I need you to design a vacuum sensor for air compressors, mounted through the machine's panel and fed by a sensing tube. Compressor builders want their controller to notice a blocked intake filter or a shut inlet before the machine starves. It has to read from atmosphere down to full vacuum. The controller gives us 5 V, wants 0.5 to 4.5 V back, and can note the reading at standstill before each start. We expect to sell about 20,000 a year at a middle price.

The panel is 1.5 to 12 mm thick with a 13 mm hole. The tube is 5/32 in (4 mm) plastic, and it must go in and come out by hand, with no tools. Some builders will want the same sensor straight in a 1/8-27 NPT port instead of the panel. The harness plug is a round sealed three-way type with one latch arm. It takes 1.5 x 0.8 mm blades and its seal wants a 14.3 mm bore. I'll send you a plug so you can take the rest from it. Keep the whole thing within 85 mm long and 30 mm across.

It lives in oil mist and splashing water, from -40 to 100 °C, next to a noisy motor drive. Line pressure, 10 bar, can leak back up the tube, and the sensor has to read properly afterwards. The plug goes on with up to 75 N, and somebody will knock the mouth of the connector sideways with 150 N. We're a brass turning shop with a small sensor room. There's money for one plastics mould, and nobody to trim each sensor by hand.

---

**What the intake, the panel and the fitter ask for**

The signal is one atmosphere, but the overload is ten times that. The sensing element therefore needs a backstop as well as strength. Nothing flows, so the air path can be a dead end. The worst mechanical load is the 150 N knock, because it acts at the far end of a long lever. The tube must also resist being blown out: π/4 × 4² × 1 MPa = 12.6 N.

**Design decisions**

1. **Sensor and bulkhead adapter are separate pieces.** A single brass body with its own panel shank would save a joint, but it could not go into a 1/8-27 NPT port. I give the sensor an NPT stud and put the panel thread and tube port on an adapter. The pair is 74.6 mm long with 6 mm of pipe thread engaged, inside the 85 mm limit.

2. **The cell is sealed and evacuated.** A vented cell would cancel the weather by itself, but its vent would have to breathe through oil mist and splashing water. A sealed cell drifts with the barometer, by perhaps 3 kPa in 100. The controller removes that with its standstill reading.

3. **The cell is two alumina discs read by capacitance.** A bare silicon chip would need gel or oil to keep the mist off its wires. Alumina can face the air directly.
   - The diaphragm is 0.38 mm thick and free over 12 mm. One atmosphere bows it by pa⁴/64D = 0.0014 mm, taking E as 300 GPa.
   - The gap is 0.015 mm, or 0.014 mm between the gold films. The sensing disc holds about 28 pF (ε₀ × 44 mm² / 0.014 mm) and changes by about 2 pF over the range. At 0.5 mm thick the bow would fall to 44%.
   - A reference ring of nearly equal area sits near the rim, where the bow is small. Gap and temperature errors act on both electrodes.
   - At about 9 bar gauge the diaphragm lands on the 2.6 mm base. Without that support, the edge stress at 10 bar would be 0.75 × 1.1 MPa × (6/0.38)² = 206 MPa. Alumina breaks at around 300 MPa.

4. **The crimp load bypasses the cell.** The body's lip is rolled over the connector's flange and clamps it on a brass ledge. If the lip clamped through the cell, rolling would shift the reading. A screwed ring would also fit within 30 mm, but it adds a piece and a thread to lock. Besides the air pressure, the cell feels only its O-ring and three thin leads. The 2 mm cord has 1.5 mm of room, a 25% squeeze, and holds the cell 0.2 mm off the brass.

5. **The body is C260 brass rod.** The 0.8 mm lip bends at a mean radius of 1.6 mm, which stretches its outer skin by 0.4/1.6 = 25%. C360 would crack there. C260 bears the crimp but machines slowly, and I accept the longer turning time. Adapter and locknut have no such bend, so they are C360.

6. **One moulding makes socket, flange and skirt.** It is PBT with 30% glass, moulded round three tinned brass blades.
   - Four dogs on the skirt enter notches in the body. They take any twist from the plug, and their tips centre the cell.
   - The plug's keyed pocket starts 1.5 mm ahead of the blade tips, so a wrongly turned plug stops before it touches them.
   - The trough between lip and neck is filled with silicone. That keeps water out without a second mould.

7. **The circuit sits on the blades' tails.** A 15.2 mm board rests on a shelf in the skirt and needs no wires to the blades. A bent wire from the board is pinched under the flange, so noise can pass through a capacitor to the brass body. Calibration is to be written through the signal blade after crimping, which would remove hand trimming. The chip that stores it and the capacitor aren't in the model yet.

8. **A collet holds the tube.** A barb would need a knife to free the tube, and a compression nut would need a spanner.
   - Six phosphor bronze fingers have teeth on a 3.7 mm circle, which bite the 4 mm tube.
   - Pulling the tube draws the finger heads into a 12° cone that closes them. With 0.2 friction on the cone, this locks if the teeth grip with a coefficient above tan(12° + 11.3°) = 0.43.
   - A step at the cone's end limits the bite to about 0.2 mm and keeps the empty collet in.
   - Pressing the ring in by 1 mm frees the tube.
   - The ring is 10 mm across, so the locknut passes over it.

9. **The panel thread is 1/2-20 UNF.** At 12.7 mm it just passes the 13 mm hole. The adapter's head and the locknut are both 11/16 in hex, so one spanner size serves both.

**Making 20,000 a year**

- Body: turned from 15/16 in hex bar, with O-ring groove and notches milled. The lip stays upright until the body is filled.
- Adapter and locknut: turned from hex bar. The adapter's thread ends in a relief. Throat, cone and gland are bored from the tube end.
- Collet: turned from hard-drawn bar, then three saw cuts make the six fingers.
- Connector: injection moulded with two slides for shroud and neck, which need 2° of draft.
- Blades: stamped from 0.76 mm strip, tips ground thin, then tinned.
- Cell base: pressed with its holes, fired and lapped. Diaphragm: cut from ceramic tape, fired and lapped. Both are printed with gold, and the base also with the glass seal.
- Leads: copper wire, cut or bent, then tinned.
- Board: 0.8 mm FR4, etched in panels, with its parts reflowed on one side.
- Bought: two O-rings in low-temperature compounds, and the solder ball that closes the cell.

**Order of assembly**

1. Fuse diaphragm to base, pump out the gap, close the hole with solder and bond in the three leads.
2. Lay the board with its case lead in the skirt and solder the blade tails.
3. Lay the cell between the dogs and solder its leads through the skirt's window.
4. Put the O-ring in the body, then the connector with its dogs in the notches.
5. Roll the lip, dispense the silicone and calibrate.
6. Fit tube O-ring and collet in the adapter.
7. Screw the sensor in with sealant. Supply the locknut on the shank.

**Check against the brief**

- Length 85 mm, width 30 mm: met, at 74.6 mm with the collet out and 26.6 mm over the hex corners.
- Atmosphere to full vacuum, 0.5 to 4.5 V on 5 V: to be tested.
- 10 bar and a good reading afterwards: to be tested. The 206 MPa leaves a moderate margin for a brittle part.
- 150 N knock: to be tested at the shroud's mouth, where the plastic is at most 1.2 mm thick and an empty socket gives it no backing. The other sections are calculated below. Annealed C260 yields at only about 110 MPa, so the bar's temper must be set before release, hard enough for the lip's load and soft enough for its 25% stretch:
  - Stud at the adapter's mouth: 150 × 35.8 / 65.8 mm³ = 82 MPa.
  - Rolled lip, with the cell's 410 N push at 10 bar included: 150 × 17 / (π × 10²) + 410 / (2π × 10) = 15 N/mm, which bends its 1 mm overhang to about 140 MPa.
  - Adapter's thread relief: about 62 MPa, without the locknut's preload. The nut's torque is still to be worked out, for this section and for the 2.4 turns on the thinnest panel.
  - Plastic neck: below 20 MPa, where PBT-GF30 bears about 60 MPa at 100 °C.
- 75 N plug force: met. If the blades took it all, their shoulders would press the plastic with 25 N / 0.91 mm² = 27 MPa, under half of what it bears at 100 °C.
- Panel 1.5 to 12 mm: met. On the thinnest panel the nut holds by only 2.4 turns, the price of the thread relief. On 12 mm it is fully engaged.
- 1/8-27 NPT port: met by the stud.
- Tube in and out by hand, held at 10 bar: to be tested. Fitting the collet bends its fingers to an estimated 430 MPa, also to be tested. Hard C544 yields at about that, so the fingers' length and thickness must first be reworked.
- Harness plug: the 14.3 mm bore is met at the mouth and drafts to 14.1 mm at its floor. Key, latch and seal are to be tried with real plugs. So is the contacts' grip, as the blades are 0.76 mm thick, not 0.8 mm; if it is loose, the strip must be thicker.
- -40 to 100 °C, oil mist, water and drive noise: to be tested.
- One plastics mould: met. No hand trimming: not shown until the calibration chip is chosen.
- Middle price: not costed. The crimped sensor can't be repaired and is replaced whole, but collet and tube O-ring can be renewed.

design.py (build123d, millimetres) builds the pieces and their assembly, and ends with product, the parts list, where each made piece names the folder of its shop programs. Its other words: bodies: what moves as one, the first standing still; joins: how the copies of a body hold; joints: a tree, each at 0 in the pose drawn; flexible: thin and springy; stops: copies that meet at the end of a range; order: each copy with the way it comes from, and how far; show: about six seconds of the product at work; stands: false if it is held, hung or bolted down; mounted: what a wall, door or bench holds; set: formed after fitting; comes_out: pulls right out; part_of: the larger machine; in_place: wound, tied or threaded where it sits; yearly: how many are made in a year; spec: the ratings, loads, sizes and flows of such a product; fills: oil, gas, sand, potting or vacuum in a vessel, not drawn.

FILE: design.py
"""Compressor vacuum transducer, 0 to -101.3 kPa, on a push-in bulkhead adapter.

The pieces are built about the z axis, which runs from the plug toward the tube.
"""
from math import cos, radians, sin, tan

from build123d import *


INCH = 25.4
EDGE, ROOT_R, PLAY = 0.2, 0.4, 0.1

# Threads: 1/8-27 NPT (ASME B1.20.1) on stud and port, 1/2-20 UNF (ASME B1.1) on shank and nut
NPT_D, NPT_PITCH, NPT_TAPER = 10.29, INCH / 27, 1 / 16
NPT_CONE_L, NPT_ENGAGED, NPT_L = 5, 6, 8.2  # made up 1.5 turns past hand-tight, with two turns in reserve
NPT_H, PORT_H, PORT_PITCH_D = 0.75, 0.65, 9.52  # thread heights, and the port's size at its mouth, all within the standard
PORT_D = PORT_PITCH_D + PORT_H
UNF_D, UNF_PITCH, THREAD_SINK = INCH / 2, INCH / 20, 0.1

# Body, from the top of its rolled lip
BODY_AF, BODY_CORNERS_D, BODY_HEX_L, BODY_BEVEL = INCH * 15 / 16, 26.6, 6.6, 15
CUP_D, CUP_L, LIP_D, LIP_R, LIP_LEAN = 23.2, 6.4, 20, 2, 12
STEP_D, STEP_L = 22.2, 0.7
BOSS_D, BOSS_L, STUD_L = 16.2, 1.6, 10.3
LIP_T, FLANGE_T, SEAT_D, SEAT_Z = 0.8, 2.4, 18.4, 11
LEDGE_Z = LIP_T + FLANGE_T  # the lip clamps the housing's flange on this ledge, so that crimp and plug loads pass the cell by
DOGS, DOG_D, DOG_W, NEST_L = 4, 20.8, 2.3, 1.2  # dogs take a twist of the plug, and their tips centre the cell
MOULD_PLAY = 0.3  # round the housing's flange and dogs in the body, and round the board in the skirt
WELL_D, WELL_DEPTH, PASSAGE_D, STUD_CHAMFER = 10, 0.8, 3, 0.8
CELL_RING_D, CELL_CORD, GROOVE_W, GROOVE_DEPTH = 12, 2, 2.6, 1.3  # the groove is milled, not turned
CELL_LIFT = 0.2  # the O-ring, squeezed by 25%, holds the cell against the skirt and this far off the brass
CUP_BORE = CUP_D - 2 * LIP_T
STEP_Z = CUP_L + BODY_HEX_L
BOSS_Z = STEP_Z + STEP_L
STUD_Z = BOSS_Z + BOSS_L
BODY_L = STUD_Z + STUD_L

# Sealed capacitive cell with an evacuated gap. One atmosphere bows the diaphragm 0.0014 mm toward the base; full vacuum
# lets it back, and the sensing electrode falls from 29.0 to 26.9 pF, the reference ring from 27.9 to 27.5.
# Near 9 bar the diaphragm lands on the base, which backs it against the line pressure of 10 bar.
CELL_D, BASE_T, DIAPHRAGM_T, CELL_FLAT = 18, 2.6, 0.38, 0.3  # the flat lines up the prints on the two discs
FREE_D, GAP = 12, 0.015  # the glass seal printed on the base; graded beads in its paste set the gap
# Gold films: sensing disc and reference ring on the base, driven disc on the diaphragm, each with one track to its own lead
SENSE_D, REF_BORE, REF_D, DRIVE_D, TRACK_W, LAND_D = 7.5, 8.5, 11.3, 11.6, 0.5, 1.4
FILM_T = 0.0005  # each film stands this far into the gap
LEAD_D, LEAD_HOLE, LEAD_L, LEAD_CIRCLE = 0.4, 0.6, 5.4, 15
LEAD_ANGLES = {"REF": -18, "SENSE": 0, "DRIVE": 18}
LEAD_SETBACK = {"REF": 0.5, "SENSE": 0.5, "DRIVE": 0}  # only one lead reaches the diaphragm; two end in the base
PLUG_H, PLUG_L = 0.4, 0.7  # solder that shuts the pump-out hole

# Board: soldered on the terminals' tails from the open skirt, then to the cell's leads through the skirt's window
BOARD_D, BOARD_T, STANDOFF = 15.2, 0.8, 1.4
TONGUE_D, TONGUE_W, TONGUE_R, TAIL_HOLE = 17.4, 7, 0.6, 1.7
CASE_CIRCLE, CASE_ANGLE, CASE_BEND_R, CASE_SLOT, PINCH = 12.4, 160, 0.8, 1.2, 0.15

# Connector housing, from its mouth, lug toward +x.
SHROUD_D, SHROUD_L, SHROUD_R, MOUTH_D, MOUTH_L, MOUTH_R = 16.6, 10.2, 0.9, 16, 2, 0.3
SEAL_BORE, SEAL_DEPTH, LEAD_IN, WALL, DRAFT, SLIDE_DRAFT = 14.3, 8.9, 15, 1.3, 0.6, 2
NECK_W, KEEL_W, KEEL_DROP, KEEL_R, WAIST_DROP, WAIST_L = 11.2, 9.5, 6.5, 3.8, 0.6, 1.6
LUG_W, LUG_H, LUG_R, LUG_TOP, LAND_H = 2.6, 2.6, 0.4, 0.9, 0.05
LAND_FRONT, LUG_FRONT, LUG_PEAK, LUG_BACK = 2.5, 6, 7.9, 8.6
KEY_W, KEY_H, KEY_R = 1.4, 2.5, 0.6
LIP_AT, SEAL_RISE = 18.2, 0.9
POCKET_DEPTH, FLOOR_T, SKIRT_BORE, GATE_FLAT = 17.8, 2.4, 14.2, 0.2
FLANGE_D, FLANGE_Z = CUP_BORE - MOULD_PLAY, LIP_AT + LIP_T
SKIRT_Z, CEILING_Z = FLANGE_Z + FLANGE_T, POCKET_DEPTH + FLOOR_T

# Terminals: 1.5 mm blades of the 150 series in 0.030 in strip, from the tip
BLADE_W, BLADE_T, TIP_W, TIP_T, TIP_L = 1.5, 0.76, 0.6, 0.4, 1.2  # the tip is ground thin, not coined
TIP_AT = SEAL_DEPTH + 1.5  # the key stops a wrongly turned plug short of the tips
BLADE_PITCH, PAIR_X, SINGLE_X = 3.6, 1.2, -2
BLADES = {"GND": (PAIR_X, -BLADE_PITCH / 2), "+5V": (PAIR_X, BLADE_PITCH / 2), "SIG": (SINGLE_X, 0)}
ANCHOR_W, ANCHOR_L, TAIL_W, TAIL_PROUD = 2.4, 1.2, 1.2, 0.8
ANCHOR_Z = POCKET_DEPTH + (FLOOR_T - ANCHOR_L) / 2 - TIP_AT

# Adapter, from the mouth of its port, and locknut
HEX_AF, HEX_CORNERS_D, HEX_BEVEL = INCH * 11 / 16, 19.7, 30
COLLAR_D, COLLAR_L, COLLAR_CHAMFER, HEAD_L, ADAPTER_L = 15.8, 3.8, 0.4, 13.1, 33.8
RELIEF_D, RELIEF_L, RELIEF_R, RUNOUT_L = 10.8, 2, 0.8, 1.2  # on the thinnest panel, 1.5, the nut holds by 2.4 turns
PORT_DRILL, PORT_DEPTH, DRILL_POINT = 8.2, 10, 118
NUT_T, NUT_OVERHANG = 4.8, 0.8
FACE_D = HEX_AF - 2 * EDGE
BEVEL_L = (HEX_CORNERS_D - FACE_D) / 2 * tan(radians(HEX_BEVEL))

# Push-in port for 5/32 in (4 mm) tube; the collet is measured from its fingertips
RING_D, RING_T, TUBE_BORE, RING_SINK = 10, 2, 4.2, 0.85
STEM_D, STEM_L, GUIDE_L, FINGER_D, FINGER_FLAT, STROKE = 5.9, 12, 2, 5, 1.5, 1
NOSE_D, NOSE_BORE, TOOTH_D, TOOTH_Z, BARB_D, BARB_Z, BARB_L = 5.5, 4.4, 3.7, 1.5, 6.85, 2.3, 0.3
SLITS, SLIT_W, SLIT_L = 3, 0.6, 11.7  # six tapered fingers set their teeth in the tube with 16 N
CONE, RAMP = 12, 30  # the cone closes the teeth on a pulled tube
CHAMBER_D, CATCH_D = 7.35, 6.6  # the cone ends at a step, which limits the bite and keeps the empty collet in
THROAT_D, THROAT_SINK, GLAND_DEPTH, SOCKET_SINK, TUBE_DEPTH = 6.25, 0.4, 14, 0.3, 16  # throat and gland are one bore
TUBE_RING_D, TUBE_CORD = 3.5, 1.5
CONE_SLOPE, RAMP_SLOPE, LEAD_IN_SLOPE = (tan(radians(angle)) for angle in (CONE, RAMP, LEAD_IN))

# Places along the product's axis from the connector's mouth, and how far each piece is turned about it
SEAT_AT = LIP_AT + SEAT_Z
DIAPHRAGM_AT = SEAT_AT - CELL_LIFT - DIAPHRAGM_T
BASE_AT = DIAPHRAGM_AT - GAP - BASE_T
BOARD_AT = BASE_AT - STANDOFF
TAILS_AT = BOARD_AT + TAIL_PROUD
TERMINAL_L, DOG_L = TAILS_AT - TIP_AT, BASE_AT + NEST_L - SKIRT_Z
NOTCH_L = DOG_L + MOULD_PLAY
CASE_RISE, CASE_REACH = TAILS_AT - SKIRT_Z + (LEAD_D - PINCH) / 2, (DOG_D - CASE_CIRCLE) / 2
ADAPTER_AT = LIP_AT + BODY_L - NPT_ENGAGED
END_AT = ADAPTER_AT + ADAPTER_L
NUT_AT = END_AT + NUT_OVERHANG - NUT_T
LENGTH = END_AT + STROKE + RING_T
BODY_TURN, LUG_TURN, ADAPTER_TURN, NUT_TURN = 30, 33, 9, 30
AXIS_H = BODY_AF / 2


def polar(d, angle):
    return d / 2 * cos(radians(angle)), d / 2 * sin(radians(angle))


LEADS = {net: polar(LEAD_CIRCLE, angle) for net, angle in LEAD_ANGLES.items()}
CASE_PAD = polar(CASE_CIRCLE, CASE_ANGLE)


def section(corners, plane=Plane.XZ):
    """A closed outline; a third number rounds its corner."""
    with BuildSketch(plane) as sketch:
        with BuildLine():
            Polyline([c[:2] for c in corners], close=True)
        make_face()
        for x, y, radius in (c for c in corners if len(c) == 3):
            fillet(sketch.vertices().sort_by_distance((x, y, 0))[0], radius)
    return sketch.sketch


def body_outside():
    """From the stud's tip to the cup."""
    bevel = (BODY_CORNERS_D - STEP_D) / 2 * tan(radians(BODY_BEVEL))
    tip_r = (NPT_D - (NPT_CONE_L - STUD_CHAMFER) * NPT_TAPER) / 2
    return [(tip_r - STUD_CHAMFER, BODY_L), (tip_r, BODY_L - STUD_CHAMFER), (NPT_D / 2, BODY_L - NPT_CONE_L),
            (NPT_D / 2, STUD_Z, ROOT_R), (BOSS_D / 2, STUD_Z, EDGE), (BOSS_D / 2, BOSS_Z, ROOT_R),
            (STEP_D / 2, BOSS_Z, EDGE), (STEP_D / 2, STEP_Z), (BODY_CORNERS_D / 2, STEP_Z - bevel),
            (BODY_CORNERS_D / 2, CUP_L)]


def body_inside():
    """From the foot of the thin wall over the ledge and the cup's floor to the edge of the well."""
    return [(CUP_BORE / 2, LEDGE_Z), (SEAT_D / 2, LEDGE_Z, ROOT_R), (SEAT_D / 2, SEAT_Z), (WELL_D / 2, SEAT_Z)]


def dogs(play=0, turn=0):
    """Round-ended ribs that stand out from the skirt; with play, the notches that take them."""
    with BuildSketch() as ribs:
        with PolarLocations(DOG_D / 2 - DOG_W, DOGS, 180 / DOGS + turn):
            SlotOverall(2 * DOG_W + play, DOG_W + play)
    return ribs.sketch


def make_body():
    lip = [(CUP_D / 2, CUP_L), (CUP_D / 2, 0, LIP_R), (SEAT_D / 2, 0), (SEAT_D / 2, LIP_T),
           (CUP_BORE / 2, LIP_T, LIP_R - LIP_T)]
    well = [(WELL_D / 2, SEAT_Z + WELL_DEPTH), (PASSAGE_D / 2, SEAT_Z + WELL_DEPTH), (PASSAGE_D / 2, BODY_L)]
    with BuildPart() as body:
        with BuildSketch():
            RegularPolygon(BODY_AF / 2, 6, major_radius=False)
        extrude(amount=BODY_L)
        revolve(section(body_outside() + lip + body_inside() + well), Axis.Z, mode=Mode.INTERSECT)
        with BuildSketch():  # the opening that the rolled lip leaves
            Circle(LIP_D / 2)
        extrude(amount=LIP_R, taper=LIP_LEAN, mode=Mode.SUBTRACT)
        with BuildSketch(Plane.XY.offset(SEAT_Z)):  # O-ring groove; its inner wall holds the ring against vacuum
            Circle(CELL_RING_D / 2 + GROOVE_W)
            Circle(CELL_RING_D / 2, mode=Mode.SUBTRACT)
        extrude(amount=GROOVE_DEPTH, mode=Mode.SUBTRACT)
        with BuildSketch(Plane.XY.offset(LEDGE_Z)):
            add(dogs(MOULD_PLAY, LUG_TURN - BODY_TURN))
        extrude(amount=NOTCH_L, mode=Mode.SUBTRACT)
    return body.part


def terminal_outline():
    """The blank, from the tip over the anchor to the solder tail and back."""
    side = [(TIP_W / 2, 0, EDGE), (BLADE_W / 2, TIP_L), (BLADE_W / 2, ANCHOR_Z, EDGE), (ANCHOR_W / 2, ANCHOR_Z, EDGE),
            (ANCHOR_W / 2, ANCHOR_Z + ANCHOR_L, EDGE), (TAIL_W / 2, ANCHOR_Z + ANCHOR_L, EDGE), (TAIL_W / 2, TERMINAL_L, ROOT_R)]
    return side + [(-y, *rest) for y, *rest in side[::-1]]


def make_terminal():
    with BuildPart() as terminal:
        extrude(section(terminal_outline(), Plane.YZ), BLADE_T / 2, both=True)
        for side in (-1, 1):  # the lead-in that opens the plug's contact
            wedge = [(side * TIP_T / 2, 0), (side * BLADE_T / 2, 0), (side * BLADE_T / 2, TIP_L)]
            extrude(section(wedge), BLADE_W, both=True, mode=Mode.SUBTRACT)
    return terminal.part


def neck_outline(inset=0):
    """Two flats and a narrower keel that keys the plug; open toward the lug."""
    side = [(SHROUD_D, NECK_W / 2), (-WAIST_DROP, NECK_W / 2), (-WAIST_DROP - WAIST_L, KEEL_W / 2),
            (inset - KEEL_DROP, KEEL_W / 2)]
    with BuildSketch() as neck:
        Polygon(*[(x, y - inset) for x, y in side], *[(x, inset - y) for x, y in side[::-1]], align=None)
        corners = neck.vertices().group_by(Axis.X)
        fillet(corners[1] + corners[2], WALL)
        fillet(neck.vertices().group_by(Axis.X)[0], KEEL_R - inset)
    return neck.sketch


def housing_outside():
    """The connector housing before it is hollowed."""
    r, slope = SHROUD_D / 2, tan(radians(SLIDE_DRAFT))
    crown_r = CUP_D / 2 - LIP_R - PLAY
    with BuildPart() as waist:  # the room round the neck
        revolve(section([(0, SHROUD_L + r * slope), (2 * r, SHROUD_L - r * slope), (2 * r, SKIRT_Z), (0, SKIRT_Z)]), Axis.Z)
        extrude(neck_outline(), SKIRT_Z, mode=Mode.SUBTRACT)
    with BuildPart() as solid:
        revolve(section([(0, 0), (MOUTH_D / 2, 0, MOUTH_R), (r, MOUTH_L), (r, CEILING_Z), (0, CEILING_Z)]), Axis.Z)
        add(waist.part, mode=Mode.SUBTRACT)
        fillet(solid.edges().filter_by(lambda e: abs(e.center().Z - SHROUD_L) < 0.001 and e.length > r), SHROUD_R)
        foot = [(0, FLANGE_Z - crown_r * slope), (crown_r, FLANGE_Z), (FLANGE_D / 2, FLANGE_Z, LIP_R - LIP_T - MOULD_PLAY / 2),
                (FLANGE_D / 2, SKIRT_Z), (CELL_D / 2 + PLAY, SKIRT_Z, ROOT_R), (CELL_D / 2, BASE_AT), (0, BASE_AT)]
        revolve(section(foot), Axis.Z)
        with BuildSketch(Plane.XY.offset(SKIRT_Z)):
            add(dogs())
        extrude(amount=DOG_L, taper=DRAFT)
        split(bisect_by=Plane.YZ.offset(GATE_FLAT - FLANGE_D / 2))  # keeps the gate's scar clear of the cup
        lug = [(r - WALL, LAND_FRONT), (r + LAND_H, LAND_FRONT), (r + LAND_H, LUG_FRONT, ROOT_R),
               (r + LUG_H, LUG_PEAK - LUG_TOP / 2, LUG_R), (r + LUG_H, LUG_PEAK + LUG_TOP / 2, LUG_R), (r - WALL, LUG_BACK)]
        extrude(section(lug), LUG_W / 2, both=True)
    return solid.part


def socket_room():
    """The keyed pocket for the plug's nose, and the round bore for its seal."""
    with BuildPart() as room:
        with BuildSketch() as pocket:
            add(neck_outline(WALL))
            Circle(SEAL_BORE / 2 - EDGE, mode=Mode.INTERSECT)
            with Locations((SEAL_BORE / 2, 0)):  # key rib under the lug
                Rectangle(2 * KEY_H, KEY_W, mode=Mode.SUBTRACT)
            fillet(pocket.vertices().filter_by(lambda v: v.X > WALL), KEY_R)
        extrude(amount=POCKET_DEPTH)
        draft(room.faces().filter_by(Plane.XY, reverse=True), Plane.XY.offset(SEAL_DEPTH), DRAFT)
        fillet(room.faces().sort_by(Axis.Z)[-1].edges(), ROOT_R)
        taper, lead_in = SEAL_DEPTH * tan(radians(DRAFT)), EDGE / LEAD_IN_SLOPE
        revolve(section([(0, 0), (SEAL_BORE / 2 + EDGE, 0), (SEAL_BORE / 2, lead_in),
                         (SEAL_BORE / 2 - taper, SEAL_DEPTH, ROOT_R), (0, SEAL_DEPTH)]), Axis.Z)
    return room.part


def circuit_room():
    """The hollow in the skirt with its steps for board and cell, the soldering window and the case lead's slot."""
    shelf_z, board_r, cell_r = BOARD_AT - BOARD_T, (BOARD_D + MOULD_PLAY) / 2, CELL_D / 2 + PLAY
    with BuildPart() as room:
        revolve(section([(0, CEILING_Z), (SKIRT_BORE / 2 - PLAY, CEILING_Z, ROOT_R), (SKIRT_BORE / 2, shelf_z),
                         (board_r, shelf_z), (board_r + PLAY, BASE_AT), (cell_r, BASE_AT),
                         (cell_r + PLAY, BASE_AT + NEST_L), (0, BASE_AT + NEST_L)]), Axis.Z)
        for turn, width, z in ((0, TONGUE_W + 2 * MOULD_PLAY, SKIRT_Z), (CASE_ANGLE, CASE_SLOT, SKIRT_Z - LEAD_D + PINCH)):
            with BuildSketch(Plane.XY.offset(z).rotated((0, 0, turn))):
                Rectangle(CUP_BORE / 2, width, align=(Align.MIN, Align.CENTER))
            extrude(amount=BASE_AT - z, taper=-DRAFT)
    return room.part


def make_connector_housing():
    with BuildPart() as housing:
        add(housing_outside())
        add([socket_room(), circuit_room()], mode=Mode.SUBTRACT)
        with Locations([(x, y, TIP_AT) for x, y in BLADES.values()]):
            add(make_terminal(), mode=Mode.SUBTRACT)
    return housing.part


def make_weather_seal():
    """Silicone that fills the lip's opening and climbs the neck; it shares the housing's origin."""
    top = LIP_AT - SEAL_RISE
    rim = [(LIP_D / 2 - depth * tan(radians(LIP_LEAN)), LIP_AT + depth) for depth in (PLAY, LIP_R)]
    with BuildPart() as seal:
        revolve(section([(0, top), (SEAL_BORE / 2, top), *rim, (0, LIP_AT + LIP_R)]), Axis.Z)
        add(housing_outside(), mode=Mode.SUBTRACT)
    return seal.part


def cell_outline():
    with BuildSketch() as disc:
        Circle(CELL_D / 2)
        split(bisect_by=Plane.YZ.offset(CELL_FLAT - CELL_D / 2))
    return disc.sketch


def electrode(net, diameter, bore=0):
    """A gold film, with its track and the land at its lead; the ceramic round it stays bare."""
    with BuildSketch() as film:
        Circle(diameter / 2)
        Rectangle(LEAD_CIRCLE / 2, TRACK_W, rotation=LEAD_ANGLES[net], align=(Align.MIN, Align.CENTER))
        with Locations(LEADS[net]):
            Circle(LAND_D / 2)
        if bore:
            Circle(bore / 2, mode=Mode.SUBTRACT)
    return film.sketch


def make_diaphragm():
    with BuildPart() as diaphragm:
        extrude(cell_outline(), DIAPHRAGM_T)
    return diaphragm.part


def make_cell_base():
    with BuildPart() as base:
        extrude(cell_outline(), BASE_T + GAP)
        chamfer(base.edges().group_by(Axis.Z)[0], EDGE)
        with Locations((0, 0, BASE_T + GAP)):  # what stands round the gap is the printed glass seal
            Hole(FREE_D / 2, GAP)
        with Locations(*LEADS.values(), (0, 0)):  # for the leads, and to pump the gap out
            Hole(LEAD_HOLE / 2)
    return base.part


def make_cell_plug():
    """A solder ball, as it lies once melted on the base's back under vacuum."""
    with BuildPart() as plug:
        revolve(section([(0, -PLUG_H), (LAND_D / 2, -PLUG_H, PLUG_H - PLAY), (LAND_D / 2, 0), (LEAD_HOLE / 2, 0),
                         (LEAD_HOLE / 2, PLUG_L), (0, PLUG_L)]), Axis.Z)
    return plug.part


def make_cell_lead():
    with BuildPart() as lead:
        with BuildSketch():
            Circle(LEAD_D / 2)
        extrude(amount=LEAD_L)
    return lead.part


def make_case_lead():
    """Ties the body to the board's noise capacitor; the crimp pinches its end between flange and ledge."""
    with BuildPart() as lead:
        with BuildLine(Plane.XZ):
            FilletPolyline((0, 0), (0, -CASE_RISE), (CASE_REACH, -CASE_RISE), radius=CASE_BEND_R)
        with BuildSketch():
            Circle(LEAD_D / 2)
        sweep()
    return lead.part


def board_outline():
    """A disc with a tongue that takes the cell's leads in the skirt's window."""
    with BuildSketch() as outline:
        Circle(TONGUE_D / 2)
        Rectangle(TONGUE_D, TONGUE_W, align=(Align.MIN, Align.CENTER), mode=Mode.INTERSECT)
        Circle(BOARD_D / 2)
        fillet(outline.vertices().filter_by(lambda v: abs(v.Y) > TONGUE_R), TONGUE_R)
    return outline.sketch


def make_board():
    with BuildPart() as board:
        extrude(board_outline(), BOARD_T)
        with Locations([(x, -y) for x, y in (*LEADS.values(), CASE_PAD)]):  # its parts face the plug
            Hole(LEAD_HOLE / 2)
        with Locations(*BLADES.values()):
            Hole(TAIL_HOLE / 2)
    return board.part


def adapter_shank():
    """From the shank's end to the hex corners."""
    flank = (UNF_D - RELIEF_D) / 2
    return [(RELIEF_D / 2, ADAPTER_L), (UNF_D / 2, ADAPTER_L - flank * tan(radians(HEX_BEVEL))),
            (UNF_D / 2, HEAD_L + RELIEF_L + RUNOUT_L), (RELIEF_D / 2, HEAD_L + RELIEF_L), (RELIEF_D / 2, HEAD_L, RELIEF_R),
            (FACE_D / 2, HEAD_L), (HEX_CORNERS_D / 2, HEAD_L - BEVEL_L)]


def adapter_collar():
    """From the port's face to the hex corners."""
    return [(COLLAR_D / 2 - COLLAR_CHAMFER, 0), (COLLAR_D / 2, COLLAR_CHAMFER), (COLLAR_D / 2, COLLAR_L),
            (HEX_CORNERS_D / 2, COLLAR_L + COLLAR_CHAMFER)]


def tube_port():
    """From the mouth through the throat, over the step and the collet's cone, and down into gland and tube socket."""
    catch_z, chamber_z = (ADAPTER_L + STROKE - STEM_L + BARB_Z + (BARB_D - d) / 2 / CONE_SLOPE for d in (CATCH_D, CHAMBER_D))
    r, gland_z = THROAT_D / 2, ADAPTER_L - GLAND_DEPTH
    return [(r + THROAT_SINK, ADAPTER_L), (r, ADAPTER_L - 2 * THROAT_SINK), (r, catch_z + CATCH_D / 2 - r),
            (CATCH_D / 2, catch_z), (CHAMBER_D / 2, chamber_z), (r, chamber_z - (CHAMBER_D / 2 - r) / RAMP_SLOPE), (r, gland_z),
            (TUBE_BORE / 2 + SOCKET_SINK, gland_z), (TUBE_BORE / 2, gland_z - SOCKET_SINK / RAMP_SLOPE)]


def make_adapter():
    stop_z, point = ADAPTER_L - TUBE_DEPTH, tan(radians(DRILL_POINT / 2))
    port = [(TUBE_BORE / 2, stop_z), (PASSAGE_D / 2, stop_z), (PASSAGE_D / 2, PORT_DEPTH + (PORT_DRILL - PASSAGE_D) / 2 / point),
            (PORT_DRILL / 2, PORT_DEPTH), (PORT_DRILL / 2, NPT_L), ((PORT_D - NPT_L * NPT_TAPER) / 2, NPT_L),
            (PORT_D / 2, EDGE), (PORT_D / 2 + EDGE, 0)]
    with BuildPart() as adapter:
        with BuildSketch():
            RegularPolygon(HEX_AF / 2, 6, major_radius=False)
        extrude(amount=ADAPTER_L)
        revolve(section(tube_port() + port + adapter_collar() + adapter_shank()[::-1]), Axis.Z, mode=Mode.INTERSECT)
    return adapter.part


def make_locknut():
    half = [(UNF_D / 2, THREAD_SINK * tan(radians(HEX_BEVEL))), (UNF_D / 2 + THREAD_SINK, 0), (FACE_D / 2, 0), (HEX_CORNERS_D / 2, BEVEL_L)]
    with BuildPart() as nut:
        with BuildSketch():
            RegularPolygon(HEX_AF / 2, 6, major_radius=False)
        extrude(amount=NUT_T)
        revolve(section(half + [(r, NUT_T - z) for r, z in half[::-1]]), Axis.Z, mode=Mode.INTERSECT)
    return nut.part


def collet_outside():
    """From the back of the ring down the fingers, over the barbs and along the nose."""
    back_z = BARB_Z + BARB_L
    return [(STEM_D / 2, STEM_L), (STEM_D / 2, STEM_L - GUIDE_L), (FINGER_D / 2, back_z + FINGER_FLAT), (FINGER_D / 2, back_z),
            (BARB_D / 2 - BARB_L * CONE_SLOPE, back_z), (BARB_D / 2, BARB_Z),
            (NOSE_D / 2, BARB_Z - (BARB_D - NOSE_D) / 2 / RAMP_SLOPE), (NOSE_D / 2, 0)]


def collet_inside():
    """From the mouth up the ramp to the teeth's edge."""
    end = STEM_L + RING_T
    return [(TUBE_BORE / 2 + RING_SINK, end), (TUBE_BORE / 2, end - RING_SINK),
            (TUBE_BORE / 2, TOOTH_Z + (TUBE_BORE - TOOTH_D) / 2 / RAMP_SLOPE), (TOOTH_D / 2, TOOTH_Z)]


def make_collet():
    ring = [(RING_D / 2, STEM_L + RING_T, EDGE), (RING_D / 2, STEM_L, EDGE)]
    nose = [(NOSE_BORE / 2, 0), (NOSE_BORE / 2, TOOTH_Z)]
    with BuildPart() as collet:
        revolve(section(ring + collet_outside() + nose + collet_inside()[::-1]), Axis.Z)
        with BuildSketch():  # saw cuts leave the fingers, which spring in to pass the throat
            for n in range(SLITS):
                Rectangle(SLIT_W, RING_D, rotation=n * 180 / SLITS)
        extrude(amount=SLIT_L, mode=Mode.SUBTRACT)
    return collet.part


def make_o_ring(bore, cord):
    with BuildPart() as ring:
        Torus((bore + cord) / 2, cord / 2)
    return ring.part


def at(x, turn=LUG_TURN):
    """A place on the product's axis."""
    return Plane((x, 0, AXIS_H), x_dir=(0, 0, 1), z_dir=(1, 0, 0)).location * Rot(Z=turn)


if __name__ == "__main__":
    terminal, lead = make_terminal(), make_cell_lead()
    assembly = Compound(children=[
        at(LIP_AT, BODY_TURN) * make_body(),  # Body-1
        at(SEAT_AT + (GROOVE_DEPTH - CELL_LIFT) / 2) * make_o_ring(CELL_RING_D, CELL_CORD),  # Cell O-ring-1
        at(DIAPHRAGM_AT) * make_diaphragm(),  # Diaphragm-1
        at(BASE_AT) * make_cell_base(),  # Cell base-1
        at(BASE_AT) * make_cell_plug(),  # Cell plug-1
        *[at(DIAPHRAGM_AT - LEAD_SETBACK[net] - LEAD_L) * Pos(place) * lead for net, place in LEADS.items()],  # Cell lead
        at(BOARD_AT) * Rot(X=180) * make_board(),  # Board-1
        at(TAILS_AT) * Pos(CASE_PAD) * Rot(Z=CASE_ANGLE) * make_case_lead(),  # Case lead-1
        at(0) * make_connector_housing(),  # Connector housing-1
        *[at(TIP_AT) * Pos(place) * terminal for place in BLADES.values()],  # Terminal
        at(0) * make_weather_seal(),  # Weather seal-1
        at(ADAPTER_AT, ADAPTER_TURN) * make_adapter(),  # Adapter-1
        at(END_AT - GLAND_DEPTH + TUBE_CORD / 2) * make_o_ring(TUBE_RING_D, TUBE_CORD),  # Tube O-ring-1
        at(END_AT + STROKE - STEM_L) * make_collet(),  # Collet-1
        at(NUT_AT, NUT_TURN) * make_locknut(),  # Locknut-1
    ])

TO_TUBE, TO_PLUG = [1, 0, 0], [-1, 0, 0]
TERMINALS, CELL_LEADS = ([f"{name}-{n}" for n in (1, 2, 3)] for name in ("Terminal", "Cell lead"))
NUT_HOME = -360 * (NUT_AT - ADAPTER_AT - HEAD_L) / UNF_PITCH
NPT, UNF = {"d": NPT_D, "pitch": NPT_PITCH}, {"d": UNF_D, "pitch": UNF_PITCH}

product = {
    "name": "Compressor vacuum transducer with bulkhead adapter",
    "yearly": 20000,
    "pieces": {
        "Body": {"folder": "body", "material": "brass C260", "finish": "brass", "set": True,
                 "threads": [{"male": True, **NPT, "from": [0, 0, BODY_L], "to": [0, 0, BODY_L - NPT_L]}]},
        "Connector housing": {"folder": "connector_housing", "material": "PBT-GF30", "finish": "black plastic"},
        "Terminal": {"folder": "terminal", "material": "brass C260", "finish": "tin"},
        "Weather seal": {"folder": "weather_seal", "material": "silicone", "finish": "#55633a rubber"},
        "Diaphragm": {"folder": "diaphragm", "material": "ceramic Al2O3", "finish": "white ceramic"},
        "Cell base": {"folder": "cell_base", "material": "ceramic Al2O3", "finish": "white ceramic"},
        "Cell plug": {"bought": "solder ball SAC305 1.1", "material": "tin", "finish": "tin", "grams": 0.005},
        "Cell lead": {"folder": "cell_lead", "material": "copper", "finish": "tin"},
        "Case lead": {"folder": "case_lead", "material": "copper", "finish": "tin"},
        "Board": {"folder": "board", "material": "FR4", "finish": "green plastic"},
        "Adapter": {"folder": "adapter", "material": "brass C360", "finish": "brass",
                    "threads": [{"male": False, **NPT, "from": [0, 0, 0], "to": [0, 0, NPT_L]},
                                {"male": True, **UNF, "from": [0, 0, ADAPTER_L], "to": [0, 0, HEAD_L + RELIEF_L + RUNOUT_L]}]},
        "Locknut": {"folder": "locknut", "material": "brass C360", "finish": "brass",
                    "threads": [{"male": False, **UNF, "from": [0, 0, 0], "to": [0, 0, NUT_T]}]},
        # Hard-drawn C544 rod; only the collet's fingers are flexible, and its ring is stiff
        "Collet": {"folder": "collet", "material": "phosphor bronze", "finish": "bronze", "flexible": True},
        # Both rings are of the low-temperature compound of their rubber, for -40 C
        "Cell O-ring": {"bought": f"ORING {CELL_RING_D}x{CELL_CORD}", "material": "rubber FKM"},
        "Tube O-ring": {"bought": f"ORING {TUBE_RING_D}x{TUBE_CORD}", "material": "rubber NBR"},
    },
    "bodies": {"sensor": ["Adapter-1", "Body-1"], "nut": ["Locknut-1"], "collet": ["Collet-1"]},
    "joins": [["Body-1", "Connector housing-1", "crimp"],
              ["Body-1", "Adapter-1", "glue"],  # anaerobic sealant that fills and locks the pipe thread
              ["Diaphragm-1", "Cell base-1", "glue"],  # fused in the furnace by the printed glass seal
              ["Cell plug-1", "Cell base-1", "solder"],
              # The wet silicone bonds as it cures, with no other glue
              ["Weather seal-1", "Connector housing-1", "glue"], ["Weather seal-1", "Body-1", "glue"],
              *[[copy, "Cell base-1", "glue"] for copy in CELL_LEADS],  # conductive epoxy, which joins each to its own land
              *[[copy, "Board-1", "solder"] for copy in (*TERMINALS, *CELL_LEADS, "Case lead-1")],
              *[["Connector housing-1", copy, "overmould"] for copy in TERMINALS]],
    "joints": [{"name": "locknut", "type": "screw", "on": "sensor", "moves": "nut", "at": [NUT_AT, 0, AXIS_H],
                "axis": TO_TUBE, "pitch": UNF_PITCH, "range": [NUT_HOME, 360 * NUT_T / UNF_PITCH], "comes_out": True},
               {"name": "release", "type": "slide", "on": "sensor", "moves": "collet", "at": [END_AT, 0, AXIS_H],
                "axis": TO_PLUG, "range": [0, STROKE]}],  # the collet also turns freely; the tube draws it out again
    "stops": [{"joint": "locknut", "at": NUT_HOME, "between": ["Locknut-1", "Adapter-1"]},
              *[{"joint": "release", "at": end, "between": ["Collet-1", "Adapter-1"]} for end in (0, STROKE)]],
    "order": [{"group": "cell", "steps": [
                  {"put": ["Cell base-1"]},
                  {"put": ["Diaphragm-1"], "from": TO_TUBE, "travel": 5},
                  {"put": ["Cell plug-1"], "from": TO_PLUG, "travel": 5},
                  {"put": CELL_LEADS, "from": TO_PLUG, "travel": 6}]},
              {"group": "circuit", "steps": [
                  {"put": ["Board-1"]},
                  {"put": ["Case lead-1"], "from": TO_PLUG, "travel": 5}]},
              {"group": "cartridge", "steps": [
                  {"put": TERMINALS},
                  {"put": ["Connector housing-1"], "from": TO_PLUG, "travel": 20},  # moulded round them, not slid on
                  {"put": ["@circuit"], "from": TO_TUBE, "travel": 8},
                  {"put": ["@cell"], "from": TO_TUBE, "travel": 8}]},
              {"group": "bulkhead", "steps": [
                  {"put": ["Adapter-1"]},
                  {"put": ["Tube O-ring-1"], "from": TO_TUBE, "travel": 16},
                  {"put": ["Collet-1"], "from": TO_TUBE, "travel": 14}]},
              {"put": ["Body-1"]},
              {"put": ["Cell O-ring-1"], "from": TO_PLUG, "travel": 16},
              {"put": ["@cartridge"], "from": TO_PLUG, "travel": 16},
              {"put": ["Weather seal-1"], "in_place": "poured"},
              {"put": ["@bulkhead"], "from": TO_TUBE, "travel": 10},
              {"put": ["Locknut-1"], "from": TO_TUBE, "travel": 10}],
    "show": [{"move": {"locknut": 0.8 * NUT_HOME}, "seconds": 3},
             {"move": {"release": STROKE}, "seconds": 0.6}, {"move": {"release": 0}, "seconds": 0.6},
             {"move": {"locknut": 0}, "seconds": 2}],
    "fills": [{"in": "Cell base-1", "of": "vacuum", "litres": 2e-6}],
    "stands": False, "mounted": ["Adapter-1"], "part_of": "air compressor",
    # The range is 0 to -1 bar from a standard atmosphere, and the controller takes the day's zero at standstill.
    # The cell bears the compressor's line pressure of 10 bar
    "spec": {"size": [LENGTH, BODY_CORNERS_D, BODY_AF], "volts": 5, "watts": 0.025, "range_c": [-40, 100], "bar": 10, "mbar": 1,
             "mates": [["Body-1", "1/8 NPT"], ["Adapter-1", "1/2-20 UNF"],
                       ["Collet-1", "push-in 4", [LENGTH, 0, AXIS_H], TO_TUBE],
                       ["Connector housing-1", "150-series three-way plug"]],
             "vacuum": ["Body-1", "Adapter-1", "Diaphragm-1"], "meets": ["air", "oil mist"],
             "wetted": ["Body-1", "Adapter-1", "Diaphragm-1", "Cell O-ring-1", "Tube O-ring-1"],
             "loads": [{"in": "Body-1", "bar": 10}, {"on": "Connector housing-1", "newtons": 75, "way": TO_TUBE},
                       {"on": "Connector housing-1", "newtons": 150, "way": [0, 0, -1], "at": [MOUTH_L, 0, AXIS_H + SHROUD_D / 2]}],
             "flows": [{"of": "air", "bar": -1, "in": [END_AT - GLAND_DEPTH, 0, AXIS_H],
                        "out": [SEAT_AT + WELL_DEPTH, 0, AXIS_H], "bore": 2.5}]},
}
